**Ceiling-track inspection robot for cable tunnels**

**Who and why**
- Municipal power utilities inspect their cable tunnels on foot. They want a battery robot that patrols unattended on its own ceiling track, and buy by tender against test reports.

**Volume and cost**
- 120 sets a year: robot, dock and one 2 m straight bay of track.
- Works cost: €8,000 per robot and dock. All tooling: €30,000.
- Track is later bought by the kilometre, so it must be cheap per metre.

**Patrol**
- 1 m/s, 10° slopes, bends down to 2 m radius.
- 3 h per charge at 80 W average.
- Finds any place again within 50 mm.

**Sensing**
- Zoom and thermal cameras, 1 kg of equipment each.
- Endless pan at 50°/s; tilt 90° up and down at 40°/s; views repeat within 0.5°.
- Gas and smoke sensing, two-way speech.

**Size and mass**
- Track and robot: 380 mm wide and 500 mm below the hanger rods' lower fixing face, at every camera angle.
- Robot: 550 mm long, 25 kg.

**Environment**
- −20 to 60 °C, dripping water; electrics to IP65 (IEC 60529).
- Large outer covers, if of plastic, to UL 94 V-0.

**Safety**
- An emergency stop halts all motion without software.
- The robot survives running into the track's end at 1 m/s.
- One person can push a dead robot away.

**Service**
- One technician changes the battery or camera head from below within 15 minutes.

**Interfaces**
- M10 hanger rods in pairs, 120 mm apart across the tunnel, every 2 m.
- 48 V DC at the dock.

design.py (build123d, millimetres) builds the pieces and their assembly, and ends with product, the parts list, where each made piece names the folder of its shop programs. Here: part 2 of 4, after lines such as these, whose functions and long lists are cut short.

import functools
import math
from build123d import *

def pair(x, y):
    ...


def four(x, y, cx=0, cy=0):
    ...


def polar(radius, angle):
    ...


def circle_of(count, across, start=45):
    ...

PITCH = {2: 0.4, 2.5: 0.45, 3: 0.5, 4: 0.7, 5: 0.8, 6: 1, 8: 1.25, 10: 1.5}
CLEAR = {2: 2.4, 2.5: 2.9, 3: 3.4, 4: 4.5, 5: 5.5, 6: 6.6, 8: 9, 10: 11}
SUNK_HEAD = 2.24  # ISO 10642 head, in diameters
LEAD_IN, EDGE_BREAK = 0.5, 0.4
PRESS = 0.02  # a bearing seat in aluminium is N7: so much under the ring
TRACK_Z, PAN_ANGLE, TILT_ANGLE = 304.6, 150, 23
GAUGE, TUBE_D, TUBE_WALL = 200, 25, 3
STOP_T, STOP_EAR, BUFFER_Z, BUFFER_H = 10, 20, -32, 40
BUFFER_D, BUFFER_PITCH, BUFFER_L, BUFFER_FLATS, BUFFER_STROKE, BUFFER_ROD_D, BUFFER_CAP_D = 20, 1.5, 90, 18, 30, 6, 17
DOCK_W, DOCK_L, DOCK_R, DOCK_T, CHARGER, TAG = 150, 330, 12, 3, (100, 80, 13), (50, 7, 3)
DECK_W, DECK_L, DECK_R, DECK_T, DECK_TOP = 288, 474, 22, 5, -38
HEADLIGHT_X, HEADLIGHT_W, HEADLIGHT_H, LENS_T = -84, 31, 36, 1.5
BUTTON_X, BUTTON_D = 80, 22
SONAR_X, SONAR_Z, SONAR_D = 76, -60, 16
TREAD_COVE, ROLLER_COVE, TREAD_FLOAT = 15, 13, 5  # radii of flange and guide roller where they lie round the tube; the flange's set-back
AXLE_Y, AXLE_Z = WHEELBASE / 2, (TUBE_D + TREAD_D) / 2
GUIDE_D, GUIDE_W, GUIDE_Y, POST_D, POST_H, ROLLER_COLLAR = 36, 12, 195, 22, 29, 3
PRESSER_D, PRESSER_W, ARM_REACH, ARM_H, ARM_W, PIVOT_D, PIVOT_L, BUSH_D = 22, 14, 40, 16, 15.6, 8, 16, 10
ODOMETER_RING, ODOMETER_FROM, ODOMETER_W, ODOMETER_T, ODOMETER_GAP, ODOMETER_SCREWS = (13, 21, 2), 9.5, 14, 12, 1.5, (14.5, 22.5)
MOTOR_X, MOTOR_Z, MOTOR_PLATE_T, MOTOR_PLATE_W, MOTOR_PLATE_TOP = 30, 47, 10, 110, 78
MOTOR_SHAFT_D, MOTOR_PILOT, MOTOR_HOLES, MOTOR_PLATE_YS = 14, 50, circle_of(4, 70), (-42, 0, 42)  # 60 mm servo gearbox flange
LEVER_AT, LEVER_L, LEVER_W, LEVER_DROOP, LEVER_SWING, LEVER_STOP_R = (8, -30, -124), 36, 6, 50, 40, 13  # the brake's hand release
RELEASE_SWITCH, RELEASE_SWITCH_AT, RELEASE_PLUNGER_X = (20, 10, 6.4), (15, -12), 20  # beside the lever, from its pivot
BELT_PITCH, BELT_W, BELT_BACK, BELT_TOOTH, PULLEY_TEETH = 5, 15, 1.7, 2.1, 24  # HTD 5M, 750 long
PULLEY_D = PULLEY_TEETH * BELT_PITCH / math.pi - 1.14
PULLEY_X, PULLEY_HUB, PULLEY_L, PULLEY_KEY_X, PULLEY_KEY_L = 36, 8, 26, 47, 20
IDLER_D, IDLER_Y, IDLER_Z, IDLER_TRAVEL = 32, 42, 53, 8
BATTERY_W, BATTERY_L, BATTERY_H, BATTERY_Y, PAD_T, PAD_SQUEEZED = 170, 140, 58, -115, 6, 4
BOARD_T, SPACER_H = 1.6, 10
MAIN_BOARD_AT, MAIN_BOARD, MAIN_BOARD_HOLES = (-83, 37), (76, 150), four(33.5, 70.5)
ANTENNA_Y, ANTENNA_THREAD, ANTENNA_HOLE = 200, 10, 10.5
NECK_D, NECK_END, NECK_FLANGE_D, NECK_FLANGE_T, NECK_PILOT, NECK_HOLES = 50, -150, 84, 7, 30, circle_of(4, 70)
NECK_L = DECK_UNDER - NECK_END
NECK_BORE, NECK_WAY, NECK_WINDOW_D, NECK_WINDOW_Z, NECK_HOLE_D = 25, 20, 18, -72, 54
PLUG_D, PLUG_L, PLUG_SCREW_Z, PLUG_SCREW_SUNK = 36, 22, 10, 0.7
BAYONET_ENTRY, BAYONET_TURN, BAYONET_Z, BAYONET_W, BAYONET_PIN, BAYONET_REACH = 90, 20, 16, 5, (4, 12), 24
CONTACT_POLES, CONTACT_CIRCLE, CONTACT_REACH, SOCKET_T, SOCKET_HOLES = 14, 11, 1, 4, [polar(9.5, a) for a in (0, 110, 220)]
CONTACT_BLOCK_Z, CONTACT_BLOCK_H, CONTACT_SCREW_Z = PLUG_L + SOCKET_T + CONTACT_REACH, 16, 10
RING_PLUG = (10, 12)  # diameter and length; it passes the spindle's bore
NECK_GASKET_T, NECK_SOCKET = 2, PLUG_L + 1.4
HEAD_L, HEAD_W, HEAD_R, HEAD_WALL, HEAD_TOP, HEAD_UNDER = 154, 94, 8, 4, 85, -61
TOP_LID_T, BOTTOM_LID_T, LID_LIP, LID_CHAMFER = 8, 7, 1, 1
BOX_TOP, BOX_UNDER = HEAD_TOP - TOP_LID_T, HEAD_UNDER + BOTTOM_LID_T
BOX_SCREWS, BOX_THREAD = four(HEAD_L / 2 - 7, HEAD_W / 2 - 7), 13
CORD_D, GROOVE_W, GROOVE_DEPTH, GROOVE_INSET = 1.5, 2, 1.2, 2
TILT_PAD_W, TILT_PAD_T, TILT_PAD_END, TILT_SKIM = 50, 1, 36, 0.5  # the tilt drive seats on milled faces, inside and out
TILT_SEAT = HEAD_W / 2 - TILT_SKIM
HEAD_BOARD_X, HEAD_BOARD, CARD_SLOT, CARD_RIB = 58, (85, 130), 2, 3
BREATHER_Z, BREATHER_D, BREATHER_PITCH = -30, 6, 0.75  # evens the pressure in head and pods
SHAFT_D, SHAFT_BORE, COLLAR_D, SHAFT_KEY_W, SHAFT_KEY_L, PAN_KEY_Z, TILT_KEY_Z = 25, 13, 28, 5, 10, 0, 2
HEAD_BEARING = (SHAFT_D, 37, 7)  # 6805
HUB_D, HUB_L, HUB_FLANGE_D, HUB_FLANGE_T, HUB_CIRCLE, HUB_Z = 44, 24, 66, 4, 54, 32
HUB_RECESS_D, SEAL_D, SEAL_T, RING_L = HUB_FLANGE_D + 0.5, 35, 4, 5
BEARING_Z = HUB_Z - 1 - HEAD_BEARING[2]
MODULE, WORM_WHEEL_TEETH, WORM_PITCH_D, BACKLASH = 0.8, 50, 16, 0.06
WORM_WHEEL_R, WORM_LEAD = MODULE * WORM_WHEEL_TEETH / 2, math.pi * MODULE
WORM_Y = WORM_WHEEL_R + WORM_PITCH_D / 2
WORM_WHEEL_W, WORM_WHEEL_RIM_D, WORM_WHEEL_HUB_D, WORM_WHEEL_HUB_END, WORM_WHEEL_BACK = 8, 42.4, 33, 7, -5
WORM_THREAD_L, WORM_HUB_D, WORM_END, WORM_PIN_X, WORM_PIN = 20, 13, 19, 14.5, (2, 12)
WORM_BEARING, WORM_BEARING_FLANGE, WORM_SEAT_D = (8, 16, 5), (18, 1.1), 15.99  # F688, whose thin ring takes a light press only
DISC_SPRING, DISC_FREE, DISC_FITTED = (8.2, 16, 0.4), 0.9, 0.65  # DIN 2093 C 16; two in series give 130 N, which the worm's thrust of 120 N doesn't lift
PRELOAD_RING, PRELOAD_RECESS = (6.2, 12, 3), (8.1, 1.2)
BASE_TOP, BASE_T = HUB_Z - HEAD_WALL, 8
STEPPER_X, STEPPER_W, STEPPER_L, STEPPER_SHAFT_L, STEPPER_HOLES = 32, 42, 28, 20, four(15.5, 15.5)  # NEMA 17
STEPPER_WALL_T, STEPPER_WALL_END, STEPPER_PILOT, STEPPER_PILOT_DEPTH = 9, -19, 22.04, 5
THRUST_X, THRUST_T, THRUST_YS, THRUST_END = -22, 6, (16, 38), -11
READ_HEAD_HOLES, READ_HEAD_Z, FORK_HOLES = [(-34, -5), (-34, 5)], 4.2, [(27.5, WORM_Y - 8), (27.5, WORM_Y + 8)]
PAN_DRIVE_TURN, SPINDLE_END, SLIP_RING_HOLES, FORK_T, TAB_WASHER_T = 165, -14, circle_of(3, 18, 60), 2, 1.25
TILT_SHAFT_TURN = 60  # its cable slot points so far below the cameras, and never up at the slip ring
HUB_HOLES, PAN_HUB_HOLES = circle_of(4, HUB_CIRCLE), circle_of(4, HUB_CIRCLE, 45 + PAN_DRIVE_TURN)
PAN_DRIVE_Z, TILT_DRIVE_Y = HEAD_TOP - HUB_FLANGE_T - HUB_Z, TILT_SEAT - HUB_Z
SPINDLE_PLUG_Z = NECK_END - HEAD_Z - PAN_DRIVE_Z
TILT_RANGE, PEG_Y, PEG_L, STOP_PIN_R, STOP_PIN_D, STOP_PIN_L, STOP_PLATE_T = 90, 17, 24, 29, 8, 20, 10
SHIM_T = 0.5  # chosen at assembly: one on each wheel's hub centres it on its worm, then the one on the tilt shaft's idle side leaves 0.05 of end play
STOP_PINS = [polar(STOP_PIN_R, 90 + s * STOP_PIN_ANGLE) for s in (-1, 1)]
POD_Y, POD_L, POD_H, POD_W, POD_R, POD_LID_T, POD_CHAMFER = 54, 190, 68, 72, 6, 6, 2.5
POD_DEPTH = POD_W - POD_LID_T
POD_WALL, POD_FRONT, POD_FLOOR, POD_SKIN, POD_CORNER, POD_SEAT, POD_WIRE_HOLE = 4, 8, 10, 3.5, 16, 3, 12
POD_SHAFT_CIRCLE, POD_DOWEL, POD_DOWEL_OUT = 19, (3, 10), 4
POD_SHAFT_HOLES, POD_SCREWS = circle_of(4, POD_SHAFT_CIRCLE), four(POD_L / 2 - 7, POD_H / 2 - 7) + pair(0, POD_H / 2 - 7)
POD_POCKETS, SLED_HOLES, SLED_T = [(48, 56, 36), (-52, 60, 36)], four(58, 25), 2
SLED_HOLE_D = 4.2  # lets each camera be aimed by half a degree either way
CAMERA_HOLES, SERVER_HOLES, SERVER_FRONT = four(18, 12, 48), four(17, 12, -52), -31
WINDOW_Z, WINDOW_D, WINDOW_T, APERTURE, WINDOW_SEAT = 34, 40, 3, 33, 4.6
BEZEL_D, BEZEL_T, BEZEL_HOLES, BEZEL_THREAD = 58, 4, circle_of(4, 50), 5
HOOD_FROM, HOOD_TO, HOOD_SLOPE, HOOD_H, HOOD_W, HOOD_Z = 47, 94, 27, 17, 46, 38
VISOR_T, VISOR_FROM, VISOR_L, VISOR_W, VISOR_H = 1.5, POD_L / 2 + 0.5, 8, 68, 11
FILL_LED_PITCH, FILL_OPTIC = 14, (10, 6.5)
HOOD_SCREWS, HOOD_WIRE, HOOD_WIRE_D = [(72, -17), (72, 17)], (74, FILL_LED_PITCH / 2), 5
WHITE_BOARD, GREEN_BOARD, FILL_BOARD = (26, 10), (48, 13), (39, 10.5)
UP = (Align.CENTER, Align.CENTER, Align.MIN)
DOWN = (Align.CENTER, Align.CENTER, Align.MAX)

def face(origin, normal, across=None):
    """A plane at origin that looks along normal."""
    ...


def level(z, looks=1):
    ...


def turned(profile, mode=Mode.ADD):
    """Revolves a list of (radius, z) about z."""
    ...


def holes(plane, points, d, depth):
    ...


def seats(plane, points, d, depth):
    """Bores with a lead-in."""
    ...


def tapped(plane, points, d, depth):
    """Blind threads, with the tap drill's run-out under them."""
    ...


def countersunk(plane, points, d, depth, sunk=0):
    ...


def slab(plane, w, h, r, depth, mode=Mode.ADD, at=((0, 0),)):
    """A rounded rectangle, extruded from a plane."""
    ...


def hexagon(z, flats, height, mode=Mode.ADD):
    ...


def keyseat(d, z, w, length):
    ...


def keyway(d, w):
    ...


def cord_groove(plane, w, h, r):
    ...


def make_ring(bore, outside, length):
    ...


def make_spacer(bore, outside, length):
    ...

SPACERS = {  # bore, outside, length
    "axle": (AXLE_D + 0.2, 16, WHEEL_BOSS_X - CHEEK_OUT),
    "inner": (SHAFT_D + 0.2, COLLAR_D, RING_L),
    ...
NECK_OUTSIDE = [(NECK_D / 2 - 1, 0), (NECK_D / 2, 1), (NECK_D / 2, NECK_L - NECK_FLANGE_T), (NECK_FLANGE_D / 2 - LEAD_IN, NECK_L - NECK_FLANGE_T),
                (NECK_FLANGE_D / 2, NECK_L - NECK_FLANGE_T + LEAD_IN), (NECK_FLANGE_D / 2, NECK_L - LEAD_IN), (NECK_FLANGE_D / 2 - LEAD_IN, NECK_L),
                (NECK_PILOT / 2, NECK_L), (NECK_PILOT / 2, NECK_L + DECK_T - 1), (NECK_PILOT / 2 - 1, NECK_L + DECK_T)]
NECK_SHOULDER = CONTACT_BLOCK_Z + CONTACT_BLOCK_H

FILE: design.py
NECK_INSIDE = [(PLUG_D / 2 + 1, 0), (PLUG_D / 2, 1), (PLUG_D / 2, NECK_SOCKET), (NECK_BORE / 2 + LEAD_IN, NECK_SOCKET), (NECK_BORE / 2, NECK_SOCKET + LEAD_IN),
               (NECK_BORE / 2, NECK_SHOULDER), (NECK_WAY / 2, NECK_SHOULDER), (NECK_WAY / 2, NECK_L - 14)]


def radial(radius, z, angle):
    """A face that looks away from the z axis."""
    return face((*polar(radius, angle), z), (*polar(1, angle), 0), (0, 0, 1))


NECK_WINDOW = radial(NECK_D / 2, NECK_WINDOW_Z - NECK_END, -90)
PLUG_SCREW_ANGLES = range(45, 360, 90)
CONTACT_SCREW_FACE = radial(NECK_D / 2, CONTACT_BLOCK_Z + CONTACT_SCREW_Z, -90)
BAYONET_FACE, BAYONET_DEPTH = radial(NECK_D / 2, 0, BAYONET_ENTRY), 11
BAYONET_RUN = polar(BAYONET_REACH, BAYONET_TURN)[1] - (BAYONET_W - BAYONET_PIN[0]) / 2


def make_neck():
    with BuildPart() as neck:
        turned([*NECK_OUTSIDE, (0, NECK_L + DECK_T), (0, NECK_L - 14), *NECK_INSIDE[::-1]])
        holes(level(NECK_L), NECK_HOLES, CLEAR[5], NECK_FLANGE_T)
        holes(NECK_WINDOW, [(0, 0)], NECK_WINDOW_D, NECK_D / 2)
        holes(CONTACT_SCREW_FACE, [(0, 0)], 4, NECK_D / 2)
        with BuildSketch(BAYONET_FACE):
            SlotCenterPoint((0, 0), (BAYONET_Z, 0), BAYONET_W)
            SlotCenterPoint((BAYONET_Z, -BAYONET_RUN / 2), (BAYONET_Z, 0), BAYONET_W)
        extrude(amount=-BAYONET_DEPTH, mode=Mode.SUBTRACT)
        for angle in PLUG_SCREW_ANGLES:
            countersunk(radial(NECK_D / 2, PLUG_SCREW_Z, angle), [(0, 0)], 5, NECK_D / 2, PLUG_SCREW_SUNK)
    return neck.part


def make_neck_gasket():
    return make_ring(NECK_BORE + 1, PLUG_D - 0.4, NECK_GASKET_T)


SPINDLE_TOP, SPINDLE_THREAD_END = SPINDLE_PLUG_Z + PLUG_L, WORM_WHEEL_BACK + 1.5  # the thread runs out under the wheel, so the tab washer sits on its full diameter
SPINDLE_OUTSIDE = [(SHAFT_D / 2 - 1, SPINDLE_END), (SHAFT_D / 2, SPINDLE_END + 1), (SHAFT_D / 2, HUB_Z - 1), (COLLAR_D / 2 - LEAD_IN, HUB_Z - 1),
                   (COLLAR_D / 2, HUB_Z - 1 + LEAD_IN), (COLLAR_D / 2, SPINDLE_PLUG_Z), (PLUG_D / 2 - 0.02, SPINDLE_PLUG_Z),
                   (PLUG_D / 2 - 0.02, SPINDLE_TOP - 1), (PLUG_D / 2 - 1, SPINDLE_TOP)]


SPINDLE_KEYWAY_L = PAN_KEY_Z + SHAFT_KEY_L / 2 - SPINDLE_END + SHAFT_KEY_W  # open at the end, for the key and then the washer's tab
SPINDLE_KEYWAY_Z = SPINDLE_END - SHAFT_KEY_W + SPINDLE_KEYWAY_L / 2
BAYONET_PIN_FACE = radial(PLUG_D / 2, SPINDLE_PLUG_Z + BAYONET_Z, BAYONET_ENTRY + BAYONET_TURN - PAN_ANGLE - PAN_DRIVE_TURN)
BAYONET_PIN_DEPTH = BAYONET_PIN[1] - BAYONET_REACH + PLUG_D / 2


def make_pan_spindle():  # its end is threaded M25 x 1.5 for a KM5 locknut with an MB5 tab washer
    with BuildPart() as spindle:
        turned([*SPINDLE_OUTSIDE, (SHAFT_BORE / 2, SPINDLE_TOP), (SHAFT_BORE / 2, SPINDLE_END)])
        tapped(level(SPINDLE_TOP), SOCKET_HOLES, 2, 5)
        holes(BAYONET_PIN_FACE, [(0, 0)], BAYONET_PIN[0], BAYONET_PIN_DEPTH)
        keyseat(SHAFT_D, SPINDLE_KEYWAY_Z, SHAFT_KEY_W, SPINDLE_KEYWAY_L)
        tapped(level(SPINDLE_END, -1), [(-x, y) for x, y in SLIP_RING_HOLES], 2, 5)
        for angle in range(0, 360, 90):
            holes(radial(PLUG_D / 2, SPINDLE_PLUG_Z + PLUG_SCREW_Z, angle), [(0, 0)], 5, PLUG_D / 2 - 4)
    return spindle.part


TILT_END, TILT_COLLAR = POD_Y + POD_SEAT, (RING_L + SHIM_T - TILT_DRIVE_Y - BEARING_Z, TILT_DRIVE_Y + WORM_WHEEL_BACK)
TILT_OUTSIDE = [(SHAFT_D / 2 - 1, TILT_END), (SHAFT_D / 2, TILT_END - 1), (SHAFT_D / 2, TILT_COLLAR[1]), (COLLAR_D / 2, TILT_COLLAR[1]),
                (COLLAR_D / 2, TILT_COLLAR[0]), (SHAFT_D / 2, TILT_COLLAR[0]), (SHAFT_D / 2, 1 - TILT_END), (SHAFT_D / 2 - 1, -TILT_END)]
WIRE_SLOT = (-2, 20, 10)  # middle, length, width
PEG_FACE, TILT_DOWEL = radial(COLLAR_D / 2, -PEG_Y, TILT_SHAFT_TURN + 90), polar(POD_SHAFT_CIRCLE / 2, TILT_SHAFT_TURN)
TILT_ENDS = [(level(s * TILT_END, s), [(s * x, y) for x, y in circle_of(4, POD_SHAFT_CIRCLE, TILT_SHAFT_TURN + 45)], (s * TILT_DOWEL[0], TILT_DOWEL[1]))
             for s in (-1, 1)]  # face, screws, dowel


def make_tilt_shaft():  # x through keyseat and cable slot
    with BuildPart() as shaft:
        turned([*TILT_OUTSIDE, (SHAFT_BORE / 2, -TILT_END), (SHAFT_BORE / 2, TILT_END)])
        keyseat(SHAFT_D, TILT_DRIVE_Y + TILT_KEY_Z, SHAFT_KEY_W, SHAFT_KEY_L)
        with BuildSketch(radial(0, WIRE_SLOT[0], 0)):
            SlotOverall(*WIRE_SLOT[1:])
        extrude(amount=COLLAR_D, mode=Mode.SUBTRACT)
        holes(PEG_FACE, [(0, 0)], 4, COLLAR_D / 2)
        for end, screws, dowel in TILT_ENDS:
            tapped(end, screws, 3, 6)
            holes(end, [dowel], POD_DOWEL[0], POD_DOWEL[1] - POD_DOWEL_OUT)
    return shaft.part


BOX_SIDES = [face((0, s * HEAD_W / 2, 0), (0, s, 0)) for s in (-1, 1)]
PAD_CUTS = ((BOX_TOP, HEAD_W - 2 * HEAD_WALL), (BOX_UNDER, 2 * (TILT_SEAT - HEAD_WALL)))  # end and width: cut away beside the pan drive, skimmed below it
BREATHER_FACE = face((HEAD_L / 2, 0, BREATHER_Z), (1, 0, 0))


def head_box_section():
    """The extrusion, with its screw ports, card guides and the pads for the tilt drive."""
    with BuildSketch() as section:
        RectangleRounded(HEAD_L, HEAD_W, HEAD_R)
        with BuildSketch(mode=Mode.SUBTRACT):
            Rectangle(HEAD_L - 2 * HEAD_WALL, HEAD_W - 2 * HEAD_WALL)
            with Locations(*[(x + math.copysign(3, x), y + math.copysign(3, y)) for x, y in BOX_SCREWS]):
                RectangleRounded(15, 15, 4.5, mode=Mode.SUBTRACT)
            with Locations(*four(CARD_SLOT / 2 + 1.25, HEAD_W / 2 - HEAD_WALL, HEAD_BOARD_X + BOARD_T / 2)):
                RectangleRounded(2.5, 2 * CARD_RIB, 0.6, mode=Mode.SUBTRACT)
            with Locations(*pair(0, HEAD_W / 2 - HEAD_WALL)):
                RectangleRounded(TILT_PAD_W, 2 * TILT_PAD_T, 0.6, mode=Mode.SUBTRACT)
        with Locations(*BOX_SCREWS):
            Circle((4 - PITCH[4]) / 2, mode=Mode.SUBTRACT)
    return section.sketch


def make_head_box():
    with BuildPart() as box:
        extrude(level(BOX_UNDER) * head_box_section(), BOX_TOP - BOX_UNDER)
        for z, looks in ((BOX_TOP, 1), (BOX_UNDER, -1)):
            holes(level(z, looks), BOX_SCREWS, 4, BOX_THREAD)
        for z, width in PAD_CUTS:
            slab(level(z), TILT_PAD_W + 2, width, 0, TILT_PAD_END - z, Mode.SUBTRACT)
        for wall in BOX_SIDES:
            holes(wall, [(0, 0)], HUB_RECESS_D, TILT_SKIM)
            seats(wall.offset(-TILT_SKIM), [(0, 0)], HUB_D, HEAD_WALL)
            holes(wall.offset(-TILT_SKIM), HUB_HOLES, CLEAR[4], HEAD_WALL)
        holes(BREATHER_FACE, [(0, 0)], BREATHER_D, HEAD_WALL)
    return box.part


def head_lid(thickness, lip):
    """Seals on z = 0."""
    with BuildPart() as lid:
        slab(Plane.XY, HEAD_L + 2 * lip, HEAD_W + 2 * lip, HEAD_R + lip, thickness)
        chamfer(lid.edges().group_by(Axis.Z)[-1], LID_CHAMFER)
        cord_groove(level(0, -1), HEAD_L, HEAD_W, HEAD_R)
        countersunk(level(thickness), BOX_SCREWS, 4, thickness)
    return lid.part


def make_top_lid():
    with BuildPart() as lid:
        add(head_lid(TOP_LID_T, LID_LIP))
        chamfer(lid.faces().filter_by(Plane.XY).group_by(Axis.Z)[0].wires().sort_by(SortBy.LENGTH)[-1].edges(), EDGE_BREAK)  # under the lip
        seats(level(TOP_LID_T), [(0, 0)], HUB_RECESS_D, HUB_FLANGE_T)
        seats(level(TOP_LID_T - HUB_FLANGE_T), [(0, 0)], HUB_D, TOP_LID_T)
        holes(level(TOP_LID_T), PAN_HUB_HOLES, CLEAR[4], TOP_LID_T)
    return lid.part


def make_bottom_lid():
    return head_lid(BOTTOM_LID_T, 0)


HUB_OUTSIDE = [(HUB_D / 2 - 0.02 - LEAD_IN, -HUB_L), (HUB_D / 2 - 0.02, LEAD_IN - HUB_L), (HUB_D / 2 - 0.02, 0), (HUB_FLANGE_D / 2, 0),
               (HUB_FLANGE_D / 2, HUB_FLANGE_T - LEAD_IN), (HUB_FLANGE_D / 2 - LEAD_IN, HUB_FLANGE_T)]
HUB_SEAT_R = (HEAD_BEARING[1] - PRESS) / 2
HUB_INSIDE = [(HUB_SEAT_R + LEAD_IN, -HUB_L), (HUB_SEAT_R, LEAD_IN - HUB_L), (HUB_SEAT_R, -1), (SEAL_D / 2, -1),
              (SEAL_D / 2, SEAL_T - 1), (15, SEAL_T - 1), (15, HUB_FLANGE_T)]
CIRCLIP_Z, CIRCLIP_D, CIRCLIP_T = -1 - 2 * HEAD_BEARING[2] - RING_L, 39, 1.5  # DIN 472, 37 mm
CIRCLIP_WALL = 3.3  # of constant section: it turns round the pan spacer, which leaves no room for lugs


def make_bearing_hub():
    with BuildPart() as hub:
        turned(HUB_OUTSIDE + HUB_INSIDE[::-1])
        holes(level(CIRCLIP_Z), [(0, 0)], CIRCLIP_D, CIRCLIP_T + 0.1)
        countersunk(level(HUB_FLANGE_T), HUB_HOLES, 4, HUB_FLANGE_T)
    return hub.part


def make_inner_spacer():
    return make_spacer(*SPACERS["inner"])


def make_outer_spacer():
    return make_spacer(*SPACERS["outer"])


def make_pan_spacer():
    return make_spacer(*SPACERS["pan"])


def make_tilt_spacer():
    return make_spacer(*SPACERS["tilt"])


MOTOR_FACE = face((STEPPER_X, WORM_Y, 0), (1, 0, 0))
STEPPER_WALL = (STEPPER_WALL_T, STEPPER_W, (STEPPER_X - STEPPER_WALL_T / 2, WORM_Y))  # thickness, width, middle
THRUST_WALL = (THRUST_T, THRUST_YS[1] - THRUST_YS[0], (THRUST_X + THRUST_T / 2, sum(THRUST_YS) / 2))


def make_worm_bracket():  # motor pilot and both bearing seats are bored in line
    base, top = BASE_TOP - BASE_T, WORM_Y + STEPPER_W / 2
    with BuildPart() as bracket:
        with BuildSketch(level(base)) as outline:
            Polygon((-39, -10), (-21, -28), (21, -28), (STEPPER_X, -17), (STEPPER_X, top), (19, top), (8, THRUST_YS[1]),
                    (THRUST_X, THRUST_YS[1]), (THRUST_X, 27), (-39, 10), align=None)
            for corner in ((THRUST_X, 27), (8, THRUST_YS[1])):
                fillet(outline.vertices().sort_by_distance(corner)[0], 7)
        extrude(amount=BASE_T)
        for (thickness, width, middle), end in ((STEPPER_WALL, STEPPER_WALL_END), (THRUST_WALL, THRUST_END)):
            slab(level(base), thickness, width, 0, end - base, at=[middle])
        seats(level(BASE_TOP), [(0, 0)], HUB_D, BASE_T)
        tapped(level(BASE_TOP), HUB_HOLES, 4, BASE_T + 2)
        holes(level(BASE_TOP), READ_HEAD_HOLES, 3, BASE_T)
        seats(MOTOR_FACE, [(0, 0)], STEPPER_PILOT, STEPPER_PILOT_DEPTH)
        holes(MOTOR_FACE, [(0, 0)], WORM_SEAT_D, STEPPER_X - THRUST_X)
        holes(MOTOR_FACE, STEPPER_HOLES, CLEAR[3], STEPPER_WALL_T)
        tapped(level(STEPPER_WALL_END, -1), [(-x, y) for x, y in FORK_HOLES], 3, 6)
    return bracket.part


WORM_BEARING_XS = (THRUST_X - WORM_BEARING_FLANGE[1], STEPPER_X - STEPPER_PILOT_DEPTH + WORM_BEARING_FLANGE[1])  # their outer faces
PRELOAD_X = WORM_BEARING_XS[0] - 2 * DISC_FITTED
WORM_TAIL, WORM_SHOULDER, WORM_SHAFT_END = PRELOAD_X - PRELOAD_RING[2] - 8.5, PRELOAD_X - PRELOAD_RECESS[1], STEPPER_X - 2.5
WORM_SHAFT_R, WORM_COLLAR_D, WORM_SOCKET_D, WORM_SOCKET_END = WORM_BEARING[0] / 2, 10, 5.5, STEPPER_X - STEPPER_SHAFT_L - 1
WORM_SHAFT_OUTSIDE = [(3 - LEAD_IN, WORM_TAIL), (3, WORM_TAIL + LEAD_IN), (3, WORM_SHOULDER), (WORM_SHAFT_R - 0.3, WORM_SHOULDER), (WORM_SHAFT_R, WORM_SHOULDER + 0.3),
                      (WORM_SHAFT_R, WORM_BEARING_XS[1]), (WORM_COLLAR_D / 2, WORM_BEARING_XS[1]), (WORM_COLLAR_D / 2, WORM_SHAFT_END)]
WORM_PIN_FACE = radial(WORM_SHAFT_R, WORM_PIN_X, 0)


def make_worm_shaft():
    """The nut on its M6 tail clamps the preload ring to its shoulder, and only the disc springs load the bearings.
    The motor's shaft stands free in its socket and forks over the worm's pin: it passes torque only."""
    with BuildPart() as shaft:
        turned([(0, WORM_TAIL), *WORM_SHAFT_OUTSIDE, (0, WORM_SHAFT_END)])
        seats(level(WORM_SHAFT_END), [(0, 0)], WORM_SOCKET_D, WORM_SHAFT_END - WORM_SOCKET_END)
        holes(WORM_PIN_FACE, [(0, 0)], WORM_PIN[0], 2 * WORM_SHAFT_R)
    return shaft.part


def make_preload_ring():  # its recess seats on the worm shaft's shoulder, and its rim presses the disc springs
    with BuildPart() as ring:
        add(make_spacer(*PRELOAD_RING))
        holes(level(0, -1), [(0, 0)], *PRELOAD_RECESS)
    return ring.part


def make_stop_plate():  # takes the idle hub's screws and the tilt stops
    with BuildPart() as plate:
        with BuildSketch():
            Circle(HUB_FLANGE_D / 2 + 2)
            Circle(HUB_D / 2 + 0.3, mode=Mode.SUBTRACT)
        extrude(amount=STOP_PLATE_T)
        holes(level(STOP_PLATE_T), HUB_HOLES, 4, STOP_PLATE_T)
        holes(level(STOP_PLATE_T), STOP_PINS, 5, STOP_PLATE_T)
    return plate.part


def make_slip_ring_fork():  # turns the slip ring's rotor with the head
    (x, y0), (_, y1) = FORK_HOLES
    with BuildPart() as fork:
        with BuildSketch() as outline:
            Polygon((-8, -7), (8, -7), (x + 3, y0 - 8), (x + 3, y1 + 5), (x - 6, y1 + 5), (x - 6, y0 + 2), (6, 7), (-8, 7), align=None)
            fillet(outline.vertices(), 2)
            RectangleRounded(7.4, 6.3, 0.5, mode=Mode.SUBTRACT)
        extrude(amount=FORK_T)
        holes(level(FORK_T), FORK_HOLES, CLEAR[3], FORK_T)
    return fork.part


# ================================================================ Camera pods

POD_NOSE = face((POD_L / 2, 0, WINDOW_Z), (1, 0, 0))
POD_ROOM_H, POD_WAIST = POD_H - 2 * POD_WALL, 47  # the waist leaves a boss for each middle screw
POD_ROOMS = [(abs(x), POD_ROOM_H, POD_CORNER, x / 2) for x in (POD_WALL - POD_L / 2, POD_L / 2 - POD_FRONT)] + [(54, POD_WAIST, 10.5, 0)]  # length, height, corner, middle
POD_SHAFT_SEAT, POD_DOWEL_SLOT = SHAFT_D + 0.02, (POD_DOWEL[0] + 1, POD_DOWEL[0] + 0.02)  # H7; the slot is radial
POD_POCKET_R, POD_LID_SKIN, WINDOW_BORE = 10.5, 3, WINDOW_D + 0.3
POD_LID_RECESS, POD_LID_RECESSES = (84, POD_H - 14, POD_CORNER), pair(45, 0)
POD_ROOF = face((0, -POD_H / 2, HOOD_Z), (0, -1, 0))


@functools.cache
def pod_housing():
    with BuildPart() as pod:
        slab(Plane.XY, POD_L, POD_H, POD_R, POD_DEPTH)
        chamfer(pod.edges().group_by(Axis.Z)[0], POD_CHAMFER)
        for *room, x in POD_ROOMS:
            slab(level(POD_FLOOR), *room, POD_DEPTH, Mode.SUBTRACT, [(x, 0)])
        for x, w, h in POD_POCKETS:
            slab(level(POD_SKIN), w, h, POD_POCKET_R, POD_FLOOR, Mode.SUBTRACT, [(x, 0)])
        seats(level(0, -1), [(0, 0)], POD_SHAFT_SEAT, POD_SEAT)
        with BuildSketch(level(POD_SEAT)), Locations((POD_SHAFT_CIRCLE / 2, 0)):
            SlotOverall(*POD_DOWEL_SLOT)
        extrude(amount=POD_DOWEL_OUT + 0.5, mode=Mode.SUBTRACT)
        holes(level(POD_FLOOR), [(0, 0)], POD_WIRE_HOLE, POD_FLOOR)
        holes(level(POD_FLOOR), POD_SHAFT_HOLES, CLEAR[3], POD_FLOOR)
        tapped(level(POD_FLOOR), SLED_HOLES, 3, 5)
        tapped(level(POD_DEPTH), POD_SCREWS, 3, 7)
        holes(POD_NOSE, [(0, 0)], WINDOW_BORE, WINDOW_SEAT)
        holes(POD_NOSE, [(0, 0)], APERTURE, POD_FRONT + 2)
        tapped(POD_NOSE, BEZEL_HOLES, 3, BEZEL_THREAD)
    return pod.part


def make_thermal_housing():
    return pod_housing()


def make_camera_housing():
    with BuildPart() as pod:
        add(pod_housing())
        holes(POD_ROOF, HOOD_SCREWS, 3, POD_WALL + 1)
        holes(POD_ROOF, [HOOD_WIRE], HOOD_WIRE_D, POD_WALL + 3)
    return pod.part


def make_pod_lid():
    with BuildPart() as lid:
        slab(Plane.XY, POD_L, POD_H, POD_R, POD_LID_T)
        chamfer(lid.edges().group_by(Axis.Z)[-1], POD_CHAMFER)
        slab(Plane.XY, *POD_LID_RECESS, POD_LID_T - POD_LID_SKIN, Mode.SUBTRACT, POD_LID_RECESSES)
        cord_groove(level(0, -1), POD_L, POD_H, POD_R)
        countersunk(level(POD_LID_T), POD_SCREWS, 3, POD_LID_T)
    return lid.part


BEZEL_OUTSIDE = [(BEZEL_D / 2 - 0.8, BEZEL_T), (BEZEL_D / 2, BEZEL_T - 0.8), (BEZEL_D / 2, 0)]
BEZEL_INSIDE = [(APERTURE / 2 + 2.5, BEZEL_T), (APERTURE / 2, BEZEL_T - 2.5), (APERTURE / 2, 0)]


def make_bezel():
    with BuildPart() as bezel:
        turned(BEZEL_OUTSIDE + BEZEL_INSIDE[::-1])
        holes(level(BEZEL_T), BEZEL_HOLES, CLEAR[3], BEZEL_T)
    return bezel.part


def make_window_gasket():
    return make_ring(APERTURE + 0.5, WINDOW_D, 1)


def make_camera_sled():
    with BuildPart() as sled:
        slab(Plane.XY, 75, POD_ROOM_H - 2, POD_CORNER, SLED_T, at=pair(38.5, 0))
        slab(Plane.XY, 40, POD_WAIST - 1, 0, SLED_T)
        holes(level(SLED_T), [(0, 0)], 28, SLED_T)
        holes(level(SLED_T), SLED_HOLES, SLED_HOLE_D, SLED_T)
        holes(level(SLED_T), CAMERA_HOLES + SERVER_HOLES, CLEAR[3], SLED_T)
    return sled.part


HOOD_FRONT = face((HOOD_TO, 0, HOOD_H / 2), (1, 0, 0))
HOOD_SIDE = [(HOOD_FROM, 0), (HOOD_TO, 0), (HOOD_TO, HOOD_H), (HOOD_FROM + HOOD_SLOPE, HOOD_H), (HOOD_FROM, 2.5)]
HOOD_CHAMFER, HOOD_SCREW_SEAT, HOOD_COUNTERBORE = 1, 6.5, 6.2
FILL_LENS, FILL_ROOM, FILL_DEPTH = (HOOD_W - 3, HOOD_H - 3, 2.5), (HOOD_W - 6, HOOD_H - 5.5, 2.2), 10
HOOD_WIRE_WAY, HOOD_WIRE_WAY_AT, HOOD_WIRE_WAY_H = (17, 6.4, 3), (HOOD_WIRE[0] + 4.5, HOOD_WIRE[1]), 12.5  # between two LEDs


def make_lamp_hood():  # of metal, to lead the lamp's heat into the pod
    with BuildPart() as hood:
        with BuildSketch(Plane.XZ):
            Polygon(*HOOD_SIDE, align=None)
        extrude(amount=HOOD_W / 2, both=True)
        chamfer(hood.edges().filter_by(lambda e: abs(e.center().Y) > 1 and e.center().Z > 3 and e.center().X < HOOD_TO), HOOD_CHAMFER)
        slab(HOOD_FRONT, *FILL_LENS, -LENS_T, Mode.SUBTRACT)
        slab(HOOD_FRONT, *FILL_ROOM, -FILL_DEPTH, Mode.SUBTRACT)
        slab(Plane.XY, *HOOD_WIRE_WAY, HOOD_WIRE_WAY_H, Mode.SUBTRACT, [HOOD_WIRE_WAY_AT])
        holes(level(HOOD_H), HOOD_SCREWS, CLEAR[3], HOOD_H)
        holes(level(HOOD_H), HOOD_SCREWS, HOOD_COUNTERBORE, HOOD_H - HOOD_SCREW_SEAT)
    return hood.part


def make_visor():  # keeps drips and the fill lamp's light off the window; its tail lies under the lamp hood
    half, hem = VISOR_W / 2, VISOR_T - VISOR_H
    side = [(half, VISOR_T), (half, hem), (half - VISOR_T, hem), (half - VISOR_T, 0)]
    with BuildPart() as visor:
        with BuildSketch(Plane.YZ.offset(VISOR_FROM)) as section:
            Polygon(*side, *[(-y, z) for y, z in side[::-1]], align=None)
            for corner, radius in ((side[0], 2 * VISOR_T), (side[3], VISOR_T)):
                fillet([section.vertices().sort_by_distance((s * corner[0], corner[1]))[0] for s in (-1, 1)], radius)
        extrude(amount=VISOR_L)
        slab(Plane.XY, VISOR_FROM - HOOD_FROM, HOOD_W, 0, VISOR_T, at=[((VISOR_FROM + HOOD_FROM) / 2, 0)])
        holes(level(VISOR_T), HOOD_SCREWS, CLEAR[3], VISOR_T)
        holes(level(VISOR_T), [HOOD_WIRE], HOOD_WIRE_D, VISOR_T)
    return visor.part


def make_fill_lens():
    with BuildPart() as lens:
        slab(Plane.XY, FILL_LENS[0] - 0.4, FILL_LENS[1] - 0.4, FILL_LENS[2], LENS_T)
    return lens.part


# ================================================================ Circuit boards

def bare_board(size, mounting=()):
    with BuildPart() as board:
        slab(Plane.XY, *size, 2, BOARD_T)
        if mounting:
            holes(level(BOARD_T), mounting, 3.2, BOARD_T)
    return board.part


def make_main_board():
    return bare_board(MAIN_BOARD, MAIN_BOARD_HOLES)


def make_head_board():
    return bare_board(HEAD_BOARD)

def make_white_lamp_board():
    return bare_board(WHITE_BOARD)


def make_fill_lamp_board():
    return bare_board(FILL_BOARD)


def make_green_lamp_board():
    return bare_board(GREEN_BOARD)


# ================================================================ Standard parts

CAP_HEAD = {2: 3.8, 3: 5.5, 4: 7, 5: 8.5, 6: 10}


@functools.cache
def make_screw(name):
    """A screw by its catalogue name, such as ISO4762 M4x12."""
    kind, size = name.split()[:2]
    d, length = map(float, size.strip("M,").split("x"))
    r, key = d / 2, {2: 1.5, 3: 2, 4: 2.5, 5: 3, 6: 4, 10: 6}.get(d, 1.2)
    point = [(0, -length), (0.3 * d, -length), (r, 0.3 * d - length)] if kind == "TAPPING" else [(0, -length), (r - 0.1 * d, -length), (r, 0.1 * d - length)]
    cap = CAP_HEAD.get(d, 0) / 2
    head = {"ISO4762": [(r, 0), (cap, 0), (cap, 0.9 * d), (cap - 0.1 * d, d)],
            "ISO7380": [(r, 0), (0.95 * d, 0), (0.95 * d, 0.08 * d), (0.86 * d, 0.22 * d), (0.65 * d, 0.42 * d), (0.39 * d, 0.55 * d)],
            "TAPPING": [(r, 0), (0.95 * d, 0), (0.95 * d, 0.48 * d), (0.63 * d, 0.83 * d)],
            "ISO10642": [(r, r - SUNK_HEAD * r), (SUNK_HEAD * r, 0)], "ISO4026": [(r, 0)], "ROD": [(r, 0)]}[kind]
    top = head[-1][1]
    with BuildPart() as screw:
        turned(point + head + [(0, top)])
        if kind != "ROD":
            hexagon(top - 0.4 * d, key * {"ISO4762": 1.25, "ISO4026": 0.75}.get(kind, 1), d, Mode.SUBTRACT)
    return screw.part


def make_nut(d, flats, height):
    with BuildPart() as nut:
        hexagon(0, flats, height)
        r, edge = flats / 2 - 0.1, min(0.06 * flats, 0.3 * height)
        turned([(d / 2, 0), (r, 0), (0.6 * flats, edge), (0.6 * flats, height - edge), (r, height), (d / 2, height)], Mode.INTERSECT)
    return nut.part


def make_spring_pin(d, length):  # ISO 8752, as it sits in its hole
    with BuildPart() as pin:
        Cylinder(d / 2 + 0.02, length, align=UP)
        chamfer(pin.edges().filter_by(GeomType.CIRCLE), min(0.4, 0.1 * d))
        holes(level(length), [(0, 0)], 0.6 * d, length)
        slab(Plane.XY, d / 2, 0.1 * d, 0, length, Mode.SUBTRACT, [(0.4 * d, 0)])
    return pin.part


def make_dowel(d, length):  # ISO 2338
    with BuildPart() as dowel:
        Cylinder(d / 2, length, align=UP)
        chamfer(dowel.edges().filter_by(GeomType.CIRCLE), 0.1 * d)
    return dowel.part


def make_key(w, length):  # DIN 6885 A, lying along x
    with BuildPart() as key:
        with BuildSketch():
            SlotOverall(length, w)
        extrude(amount=w)
    return key.part


def make_inner_ring(bore, outside, width):
    return make_spacer(bore, bore + 0.32 * (outside - bore), width)


def make_outer_ring(bore, outside, width):
    return make_spacer(bore + 0.32 * (outside - bore) + 0.6, outside, width)


def make_flanged_ring(bearing, flange):
    with BuildPart() as ring:
        add(make_outer_ring(*bearing))
        add(make_ring(bearing[1] - 1, *flange))
    return ring.part


def make_locking_nut():  # ISO 7040 M6
    with BuildPart() as nut:
        add(make_nut(6, 10, 5.2))
        turned([(3, 5.2), (4.7, 5.2), (4, 7), (3, 7)])
    return nut.part


def make_disc_spring():  # at its free height, with its inner edge on z = 0
    bore, outside, t = DISC_SPRING
    return make_turned_part((bore / 2, 0), (outside / 2, DISC_FREE - t), (outside / 2, DISC_FREE), (bore / 2, t))


def make_turned_part(*profile):
    with BuildPart() as part:
        turned(profile)
    return part.part


def make_buffer():  # its nose, on z = 0, lies flush with the end stop; drawn with the rod out
    with BuildPart() as buffer:
        turned([(0, -BUFFER_L), (BUFFER_D / 2, -BUFFER_L), (BUFFER_D / 2, -LEAD_IN), (BUFFER_D / 2 - LEAD_IN, 0), (BUFFER_ROD_D / 2, 0), (BUFFER_ROD_D / 2, BUFFER_STROKE),
                (BUFFER_CAP_D / 2, BUFFER_STROKE), (BUFFER_CAP_D / 2, BUFFER_H - 2), (BUFFER_CAP_D / 2 - 2, BUFFER_H), (0, BUFFER_H)])
        slab(level(-BUFFER_L), BUFFER_D, BUFFER_D, 0, 10, Mode.SUBTRACT, pair((BUFFER_FLATS + BUFFER_D) / 2, 0))
    return buffer.part


SHOULDER_SCREWS = {4: (3, 4.5, 7, 1.8), 6: (5, 9.5, 10, 4.5), 8: (6, 11, 13, 5.5)}  # shoulder: thread and its length, head and its height


def make_shoulder_screw(d, length):  # ISO 7379; the smallest is DIN 923, slotted
    thread, reach, head, height = SHOULDER_SCREWS[d]
    with BuildPart() as screw:
        turned([(0, -length - reach), (thread / 2, -length - reach), (thread / 2, -length), (d / 2 - 0.02, -length), (d / 2 - 0.02, 0), (head / 2, 0),
                (head / 2, height - 0.5), (head / 2 - 0.5, height), (0, height)])
        hexagon(height - 3, d / 2, 3, Mode.SUBTRACT) if d > 4 else slab(level(height), head, 0.8, 0, -0.9, Mode.SUBTRACT)
    return screw.part


def make_hex_spacer(d, flats, height, stud):
    with BuildPart() as spacer:
        hexagon(0, flats, height)
        Cylinder(d / 2, stud, align=DOWN)
        holes(level(height), [(0, 0)], d, height - 3)
    return spacer.part


def make_gland():
    with BuildPart() as gland:
        turned([(3.5, -8), (6, -8), (6, 5.5), (8.35, 5.5), (8.35, 16), (6, 22), (3.5, 22)])
        hexagon(0, 15, 3.5)
        Cylinder(3.5, 50, mode=Mode.SUBTRACT)
    return gland.part


def make_locknut():  # KM5
    with BuildPart() as nut:
        turned([(SHAFT_D / 2, 0), (16, 0), (19, 2), (19, 7), (SHAFT_D / 2, 7)])
        with PolarLocations(19, 4):
            Box(4, 5, 7, align=UP, mode=Mode.SUBTRACT)
    return nut.part


def make_tab_washer():  # MB5; of its outer tabs only the one that is bent into the nut is drawn
    with BuildPart() as washer:
        Cylinder(16, TAB_WASHER_T, align=UP)
        Cylinder(SHAFT_D / 2 + 0.05, TAB_WASHER_T, align=UP, mode=Mode.SUBTRACT)
        slab(Plane.XY, 8, SHAFT_KEY_W - 0.08, 0, TAB_WASHER_T, at=[(14.5, 0)])
        slab(Plane.XY, TAB_WASHER_T, SHAFT_KEY_W - 0.08, 0, 6, at=[(17.9, 0)])
    return washer.part


def make_circlip():  # for a DIN 472 groove, its top face on z = 0
    with BuildPart() as clip:
        with BuildSketch():
            Circle(CIRCLIP_D / 2)
            Circle(CIRCLIP_D / 2 - CIRCLIP_WALL, mode=Mode.SUBTRACT)
            with Locations((18, 0)):
                Rectangle(8, 7, mode=Mode.SUBTRACT)
        extrude(amount=-CIRCLIP_T)
    return clip.part


def make_lip_seal(shaft):
    r = shaft / 2 - 0.15
    return make_turned_part((SEAL_D / 2, 0), (SEAL_D / 2, SEAL_T), (r + 1, SEAL_T), (r, 1.6), (r + 0.6, 0.8), (r + 1.6, SEAL_T - 1.2), (SEAL_D / 2 - 1, SEAL_T - 1.2), (SEAL_D / 2 - 1, 0))


def make_cord_seal(w, h, r):
    """An O-ring as it lies in a lid's groove, above the lid's face at z = 0."""
    with BuildPart() as cord:
        with BuildSketch(mode=Mode.PRIVATE) as way:
            RectangleRounded(w - 2 * GROOVE_INSET, h - 2 * GROOVE_INSET, r - GROOVE_INSET)
        with BuildSketch(face((0, h / 2 - GROOVE_INSET, GROOVE_DEPTH / 2), (1, 0, 0))):
            Circle(CORD_D / 2)
        sweep(path=way.sketch.wire())
    return cord.part


# ================================================================ Bought units, by their outsides

def make_roller_stud(width, stud, collar=ROLLER_COLLAR, d=6, eccentric=0):
    """The fixed part of a stud roller; it seats on z = 0."""
    with BuildPart() as part:
        turned([(0, 0), (4, 0), (4, collar + width - 1.5), (5.5, collar + width - 1.5), (5.5, collar + width), (0, collar + width)])
        hexagon(0, d + 4 + eccentric, collar - 0.2)
        hexagon(collar + width - 4, 4, 4, Mode.SUBTRACT)
        with Locations((eccentric, 0)):
            Cylinder(d / 2 - (0.015 if eccentric else 0), stud, align=DOWN)
    return part.part


def make_roller_tyre(d, width, collar=ROLLER_COLLAR, grooved=True):
    """d is the diameter that runs: the bottom of the groove that fits the tube."""
    r, top = d / 2 + (1.2 if grooved else 0), collar + width
    with BuildPart() as roller:
        turned([(4.03, collar), (r - 0.5, collar), (r, collar + 0.5), (r, top - 0.5), (r - 0.5, top), (6, top), (6, top - 1.6), (4.03, top - 1.6)])
        if grooved:
            with Locations((0, 0, collar + width / 2)):
                Torus(d / 2 + ROLLER_COVE, ROLLER_COVE, mode=Mode.SUBTRACT)
    return roller.part


LEVER_FACE = face(LEVER_AT, (0, -1, 0), (-math.sin(math.radians(LEVER_DROOP)), 0, -math.cos(math.radians(LEVER_DROOP))))


def make_gearmotor_case():
    with BuildPart() as case:
        Cylinder(MOTOR_PILOT / 2 - 0.02, 3, align=UP)
        Cylinder(29, 44, align=DOWN)
        for z, length, r in ((0, 10, 4), (-42, 12, 4), (-54, 8, 5), (-62, 50, 12), (-112, 28, 8)):
            slab(level(z), 60, 60, r, -length)
        with Locations((0, 0, -140)):
            Cylinder(20, 16, align=DOWN)
        holes(level(3), [(0, 0)], 20, 23)
        holes(level(0), MOTOR_HOLES, 5, 10)
        holes(LEVER_FACE, [(0, 0)], LEVER_W, 8)
        aside = math.degrees(math.asin((LEVER_W / 2 + 1.5) / LEVER_STOP_R))
        with Locations(LEVER_FACE), Locations(polar(LEVER_STOP_R, -aside), polar(LEVER_STOP_R, LEVER_SWING + aside)):
            Cylinder(1.5, 4, align=UP)
    return case.part


def make_brake_lever():
    """Reached under the cowl's left rim. Pushed up, it latches with the brake off, and a dead robot rolls along the track by hand."""
    with BuildPart() as lever:
        turned([(0, -7.9), (LEVER_W / 2 - 0.03, -7.9), (LEVER_W / 2 - 0.03, 0), (LEVER_W, 0), (LEVER_W, 4), (0, 4)])
        slab(level(1), LEVER_L, LEVER_W, 0, 3, at=[(LEVER_L / 2, 0)])
        with Locations((LEVER_L, 0, 1)):
            Cylinder(4, 12, align=UP)
    return lever.part


def make_release_switch():
    """Takes the brake's lead. The lever holds it shut only while it is home; it is in series with the stop button, so no drive runs with the brake released."""
    length, width, height = RELEASE_SWITCH
    edge = RELEASE_SWITCH_AT[1] + width / 2
    with BuildPart() as switch:
        slab(Plane.XY, length, width, 1, height, at=[RELEASE_SWITCH_AT])
        with Locations(face((RELEASE_PLUNGER_X, edge, height / 2), (0, 1, 0))):
            Cylinder(1.25, -LEVER_W / 2 - edge, align=UP)
    return switch.part


def make_gearmotor_shaft():
    with BuildPart() as shaft:
        turned([(0, -19.9), (9.97, -19.9), (9.97, 3), (MOTOR_SHAFT_D / 2, 3), (MOTOR_SHAFT_D / 2, 29.5), (MOTOR_SHAFT_D / 2 - LEAD_IN, 30), (0, 30)])
        keyseat(MOTOR_SHAFT_D, PULLEY_KEY_X - MOTOR_X, 5, PULLEY_KEY_L)
    return shaft.part


def make_pulley(bore, key):
    with BuildPart() as pulley:
        with BuildSketch(level(PULLEY_HUB)):
            Circle(PULLEY_D / 2)
            with PolarLocations(PULLEY_D / 2 - 0.6, PULLEY_TEETH):
                Circle(1.6, mode=Mode.SUBTRACT)
        extrude(amount=PULLEY_L - PULLEY_HUB)
        Cylinder(14, PULLEY_HUB, align=UP)
        with Locations((0, 0, PULLEY_HUB), (0, 0, PULLEY_L - 1)):
            Cylinder(21, 1, align=UP)
        holes(level(PULLEY_L), [(0, 0)], bore, PULLEY_L)
        keyway(bore, key)
        holes(radial(14, PULLEY_HUB / 2, 0), [(0, 0)], 4, 14 - bore / 2)
    return pulley.part


def belt_runs(out):
    """The straight runs of the belt, at a distance out from its toothed face, as pairs of (y, z)."""
    wheels = [((AXLE_Y, AXLE_Z), PULLEY_D / 2 + out), ((IDLER_Y, IDLER_Z), out - BELT_BACK - IDLER_D / 2), ((0, MOTOR_Z), PULLEY_D / 2 + out),
              ((-IDLER_Y, IDLER_Z), out - BELT_BACK - IDLER_D / 2), ((-AXLE_Y, AXLE_Z), PULLEY_D / 2 + out)]
    runs = []
    for (a, ra), (b, rb) in zip(wheels, wheels[1:] + wheels[:1]):
        span = Vector(b) - Vector(a)
        side = Vector(*polar(1, math.degrees(math.atan2(span.Y, span.X) - math.acos((ra - rb) / span.length))))
        runs.append((Vector(a) + side * ra, Vector(b) + side * rb))
    return runs


def make_belt():  # teeth are drawn on the free runs only
    with BuildPart() as belt:
        with BuildSketch():
            for out, mode in ((BELT_BACK, Mode.ADD), (0, Mode.SUBTRACT)):
                runs = belt_runs(out)
                with BuildLine():
                    for (a, b), (c, _) in zip(runs, runs[1:] + runs[:1]):
                        Line(a, b)
                        TangentArc(b, c, tangent=b - a)
                make_face(mode=mode)
            for a, b in runs:
                way = (b - a).normalized()
                spots = [a + way * s + way.rotate(Axis.Z, 90) * (BELT_TOOTH - 1.5) for s in range(14, int((b - a).length) - 13, BELT_PITCH)]
                if spots:
                    with Locations(*spots):
                        Circle(1.5)
        extrude(amount=BELT_W)
    return belt.part


def make_odometer():  # from the arm's pivot, with y toward the roller
    nose = ARM_REACH - ODOMETER_RING[1] / 2 - ODOMETER_GAP
    with BuildPart() as head:
        slab(Plane.XY, ODOMETER_W, nose - ODOMETER_FROM, 1.5, ODOMETER_T, at=[(0, (nose + ODOMETER_FROM) / 2)])
        holes(level(ODOMETER_T), [(0, y) for y in ODOMETER_SCREWS], CLEAR[3], ODOMETER_T)
    return head.part


WORM_TIP_R, WORM_ROOT_R = WORM_PITCH_D / 2 + MODULE, WORM_PITCH_D / 2 - 1.25 * MODULE


def worm_gap(radius):
    """Width of the worm's groove at a radius: 20 degree flanks."""
    return WORM_LEAD / 2 + 2 * (radius - WORM_PITCH_D / 2) * math.tan(math.radians(20))


def make_worm():  # one start, right hand
    past, half, bore, hub = WORM_TIP_R + 0.3, WORM_THREAD_L / 2, WORM_SHAFT_R + 0.01, WORM_HUB_D / 2
    with BuildPart(mode=Mode.PRIVATE) as turn:
        with BuildLine():
            Helix(WORM_LEAD, WORM_LEAD, WORM_PITCH_D / 2)
        with BuildSketch(Plane.XZ):
            Polygon((WORM_ROOT_R, -worm_gap(WORM_ROOT_R) / 2), (past, -worm_gap(past) / 2), (past, worm_gap(past) / 2), (WORM_ROOT_R, worm_gap(WORM_ROOT_R) / 2), align=None)
        sweep(is_frenet=True)
    with BuildPart() as worm:
        turned([(bore, -half), (hub, -half), (WORM_TIP_R, 1 - half), (WORM_TIP_R, half - 1), (hub, half), (hub, WORM_END), (bore, WORM_END)])
        for k in range(-5, 5):
            with Locations((0, 0, k * WORM_LEAD)):
                add(turn.part, mode=Mode.SUBTRACT)
        holes(radial(hub, WORM_PIN_X, 0), [(0, 0)], WORM_PIN[0], WORM_HUB_D)
    return worm.part


def worm_wheel_section(z):
    """The teeth at a height, with a gap on +x. Off the middle they grow thicker and higher, as the worm curves away."""
    pitch, base, step = WORM_PITCH_D / 2, WORM_WHEEL_R * math.cos(math.radians(20)), 360 / WORM_WHEEL_TEETH
    root = WORM_Y - math.sqrt((WORM_TIP_R + 0.25 * MODULE) ** 2 - z ** 2)
    tip = min(WORM_Y - math.sqrt((pitch - MODULE) ** 2 - z ** 2), WORM_WHEEL_RIM_D / 2)
    thickness, twist = worm_gap(math.hypot(pitch, z)) - BACKLASH, step * math.atan(z / pitch) / math.tau
    involute = lambda r: math.tan(a := math.acos(base / r)) - a
    half = lambda r: math.degrees(thickness / 2 / WORM_WHEEL_R + involute(WORM_WHEEL_R) - involute(r))
    with BuildSketch(Plane.XY.offset(z)) as section:
        with BuildLine():
            for k in range(WORM_WHEEL_TEETH):
                middle = twist + (k + 0.5) * step
                rise, fall = ([polar(r, middle + s * half(r)) for r in (root, (root + tip) / 2, tip)] for s in (-1, 1))
                ThreePointArc(*rise)
                Line(rise[2], fall[2])
                ThreePointArc(*fall[::-1])
                Line(fall[0], polar(root, middle + step - half(root)))
        make_face()
    return section.sketch


def make_worm_wheel():  # throated, so that it bears along a line: about 220 MPa at 2.4 N m
    sections = [worm_wheel_section(s * WORM_WHEEL_W / 2) for s in (-1, 0, 1)]
    with BuildPart() as wheel:
        loft(sections)
        with Locations((0, 0, WORM_WHEEL_BACK)):
            Cylinder(WORM_WHEEL_HUB_D / 2, WORM_WHEEL_HUB_END - WORM_WHEEL_BACK, align=UP)
        for end in (level(WORM_WHEEL_HUB_END), level(WORM_WHEEL_BACK, -1)):
            seats(end, [(0, 0)], SHAFT_D + 0.02, WORM_WHEEL_W)
        keyway(SHAFT_D, SHAFT_KEY_W)
    return wheel.part


def make_stepper_case():
    with BuildPart() as case:
        for z, length, corner in ((0, 7, 3), (-7, STEPPER_L - 14, 8), (7 - STEPPER_L, 7, 3)):
            slab(level(z), STEPPER_W, STEPPER_W, corner, -length)
        Cylinder(11, 2, align=UP)
        holes(level(2), [(0, 0)], 5.04, STEPPER_L - 2)
        holes(level(0), STEPPER_HOLES, 3, 4.5)
    return case.part


def make_stepper_shaft():
    with BuildPart() as shaft:
        turned([(0, 4.1 - STEPPER_L), (2.49, 4.1 - STEPPER_L), (2.49, STEPPER_SHAFT_L - 0.4), (2.1, STEPPER_SHAFT_L), (0, STEPPER_SHAFT_L)])
        slab(level(STEPPER_SHAFT_L), 6, WORM_PIN[0] + 0.1, 0, -5, Mode.SUBTRACT)
    return shaft.part


def make_read_head():  # in the worm drive's coordinates; its nose stands 1 mm off the wheel's face
    with BuildPart() as head:
        slab(level(READ_HEAD_Z), 15, 17, 1.5, BASE_TOP - BASE_T - READ_HEAD_Z, at=[(-30.5, 0)])
        slab(level(WORM_WHEEL_W / 2 + 1), 5, 10, 0, 2, at=[(-22, 0)])
        holes(level(BASE_TOP - BASE_T), READ_HEAD_HOLES, CLEAR[3], 20)
    return head.part


def make_slip_ring_case():
    with BuildPart() as case:
        turned([(3.55, -2), (12, -2), (12, 0), (6.25, 0), (6.25, 26), (0, 26), (0, 20), (3.55, 20)])
        holes(level(0), SLIP_RING_HOLES, CLEAR[2], 2)
    return case.part


ROTOR_END = STEPPER_WALL_END - FORK_T - SPINDLE_END


def make_slip_ring_rotor():
    with BuildPart() as rotor:
        turned([(0, ROTOR_END), (3.5, ROTOR_END), (3.5, 19.9), (0, 19.9)])
        slab(level(ROTOR_END), 8, 2, 0, 4, Mode.SUBTRACT, pair(0, 4))
    return rotor.part


def make_unit(size, threads=(), depth=6, r=3):
    """A cased unit that stands on z = 0, with M3 holes in that face."""
    with BuildPart() as unit:
        slab(Plane.XY, size[0], size[1], r, size[2])
        chamfer(unit.edges().group_by(Axis.Z)[-1], 1)
        holes(level(0, -1), threads, 3, depth)
    return unit.part


def make_flanged_unit(size, mounting, d, fins=0):
    """A cased unit on a 2 mm mounting plate."""
    reach = [max(abs(p[k]) for p in mounting) + d + 1 for k in (0, 1)]
    with BuildPart() as unit:
        slab(Plane.XY, *size[:2], 3, size[2])
        slab(Plane.XY, max(size[0], 2 * reach[0]), max(size[1], 2 * reach[1]), 3, 2)
        holes(level(2), mounting, CLEAR[d], 2)
        if fins:
            slab(level(size[2]), 4, size[1], 0, -6, Mode.SUBTRACT, [((k - (fins - 1) / 2) * 7, 0) for k in range(fins)])
    return unit.part


def make_tag():
    with BuildPart() as tag:
        slab(Plane.XY, *TAG[:2], 1, TAG[2])
    return tag.part


def make_battery():
    with BuildPart() as pack:
        Box(BATTERY_W, BATTERY_L, BATTERY_H, align=UP)
        fillet(pack.edges(), 4)
    return pack.part


def make_camera(body, lens_d):
    """Stands on the sled at z = 0, in the pod's x; its lens ends just behind the window."""
    front, axis = POD_L / 2 - POD_FRONT - 3, WINDOW_Z - POD_FLOOR - SLED_T
    with BuildPart() as camera:
        slab(Plane.XY, body[1] - body[0], 42, 2, 2 * axis, at=[(sum(body) / 2, 0)])
        with Locations(face((body[1], 0, axis), (1, 0, 0))):
            Cylinder(lens_d / 2, front - body[1], align=UP)
        holes(face((front, 0, axis), (1, 0, 0)), [(0, 0)], lens_d - 5, 1.5)
        holes(level(0, -1), [(-x, y) for x, y in CAMERA_HOLES], 3, 5)
    return camera.part


def make_grommet(hole, wall):
    r = hole / 2 + 0.15
    return make_turned_part((r - 1.1, -wall - 1.5), (r - 0.4, -wall - 1.5), (r + 0.3, -wall - 0.5), (r + 0.3, -wall), (r, -wall), (r, 0), (r + 0.45, 0), (r + 0.45, 1), (r - 1.1, 1))


def make_oval_grommet(length, width, wall):
    with BuildPart() as grommet:
        for grow, z, height, mode in ((0.3, 0, -wall, Mode.ADD), (2, 0, 1, Mode.ADD), (-2, 1, -wall - 1, Mode.SUBTRACT)):
            with BuildSketch(level(z)):
                SlotOverall(length + grow, width + grow)
            extrude(amount=height, mode=mode)
    return grommet.part


def make_socket():  # the half with the pads
    with BuildPart() as socket:
        Cylinder(NECK_BORE / 2 - 0.3, SOCKET_T, align=UP)
        holes(level(SOCKET_T), SOCKET_HOLES, CLEAR[2], SOCKET_T)
        holes(level(SOCKET_T), SOCKET_HOLES, 4.2, SOCKET_T - 1.8)
    return socket.part


def make_slip_ring_plug():
    """Crimped to the slip ring's leads, which are cut to reach 30 mm out of the spindle; plugged into the socket's back, their spare length curls in the bore."""
    with BuildPart() as plug:
        Cylinder(RING_PLUG[0] / 2, RING_PLUG[1], align=DOWN)
        chamfer(plug.edges().filter_by(GeomType.CIRCLE), LEAD_IN)
        slab(Plane.XY, 2, 2, 0, -RING_PLUG[1], Mode.SUBTRACT, [(RING_PLUG[0] / 2, 0)])  # its keyway
    return plug.part


def make_plug():  # the half with the sprung pins; the set screw's tip clocks it
    with BuildPart() as plug:
        Cylinder(NECK_BORE / 2 - 0.05, CONTACT_BLOCK_H, align=UP)
        chamfer(plug.edges().filter_by(GeomType.CIRCLE), LEAD_IN)
        holes(radial(NECK_BORE / 2, CONTACT_SCREW_Z, -90), [(0, 0)], 4, 2)
        with Locations(*circle_of(CONTACT_POLES, CONTACT_CIRCLE)):
            Cylinder(0.6, CONTACT_REACH, align=DOWN)
    return plug.part


def make_breather():
    with BuildPart() as breather:
        turned([(0, -6), (BREATHER_D / 2, -6), (BREATHER_D / 2, 0), (4.5, 0), (4.5, 3.2), (4, 3.7), (0, 3.7)])
        hexagon(0, 10, 2.2)
    return breather.part


def make_fill_optic():
    r, h = FILL_OPTIC[0] / 2, FILL_OPTIC[1]
    return make_turned_part((2.8, 0), (3.8, 0), (r, h - 1), (r, h), (0, h), (0, 3.2), (2.8, 3.2))


def make_tube_plug():
    r = TUBE_D / 2 - TUBE_WALL + 0.3
    return make_turned_part((0, -12), (r - 1, -12), (r, -10), (r, 0), (TUBE_D / 2, 0), (TUBE_D / 2, 2), (TUBE_D / 2 - 1, 3), (0, 3))


def make_antenna():
    r = ANTENNA_THREAD / 2
    return make_turned_part((0, -12), (r, -12), (r, 0), (8, 0), (8, 10), (5, 16), (4, 92), (2.5, 95), (0, 95))


def make_sonar():
    r = SONAR_D / 2
    return make_turned_part((0, -24), (r, -24), (r, 0), (11, 0), (11, 1.2), (10, 2.2), (7, 2.2), (7, 1.8), (0, 1.8))


def make_button(mushroom):
    r = BUTTON_D / 2
    head = [(14, 5), (9, 5), (9, 10), (15, 10), (15, 15), (11, 19), (0, 20)] if mushroom else [(14, 1), (12.5, 2), (9, 2), (9, 1.5), (0, 1.5)]
    return make_turned_part((0, -34), (r - 2, -34), (r - 2, -20), (r, -20), (r, 0), (head[0][0], 0), *head)


# ================================================================ Where each copy stands, and what it moves with

AT, BODIES = {}, {"track": []}
FLIP = Rot(0, 180, 0)


def mount(name, body, places):
    for place in places if isinstance(places, list) else [places]:
        AT.setdefault(name, []).append(place)
        BODIES.setdefault(body, []).append(f"{name}-{len(AT[name])}")


def spots(frame, points, z=0, looks=1):
    return [frame * Pos(x, y, z) * (FLIP if looks < 0 else Pos()) for x, y in points]


def lift(z):
    return Pos(0, 0, z)
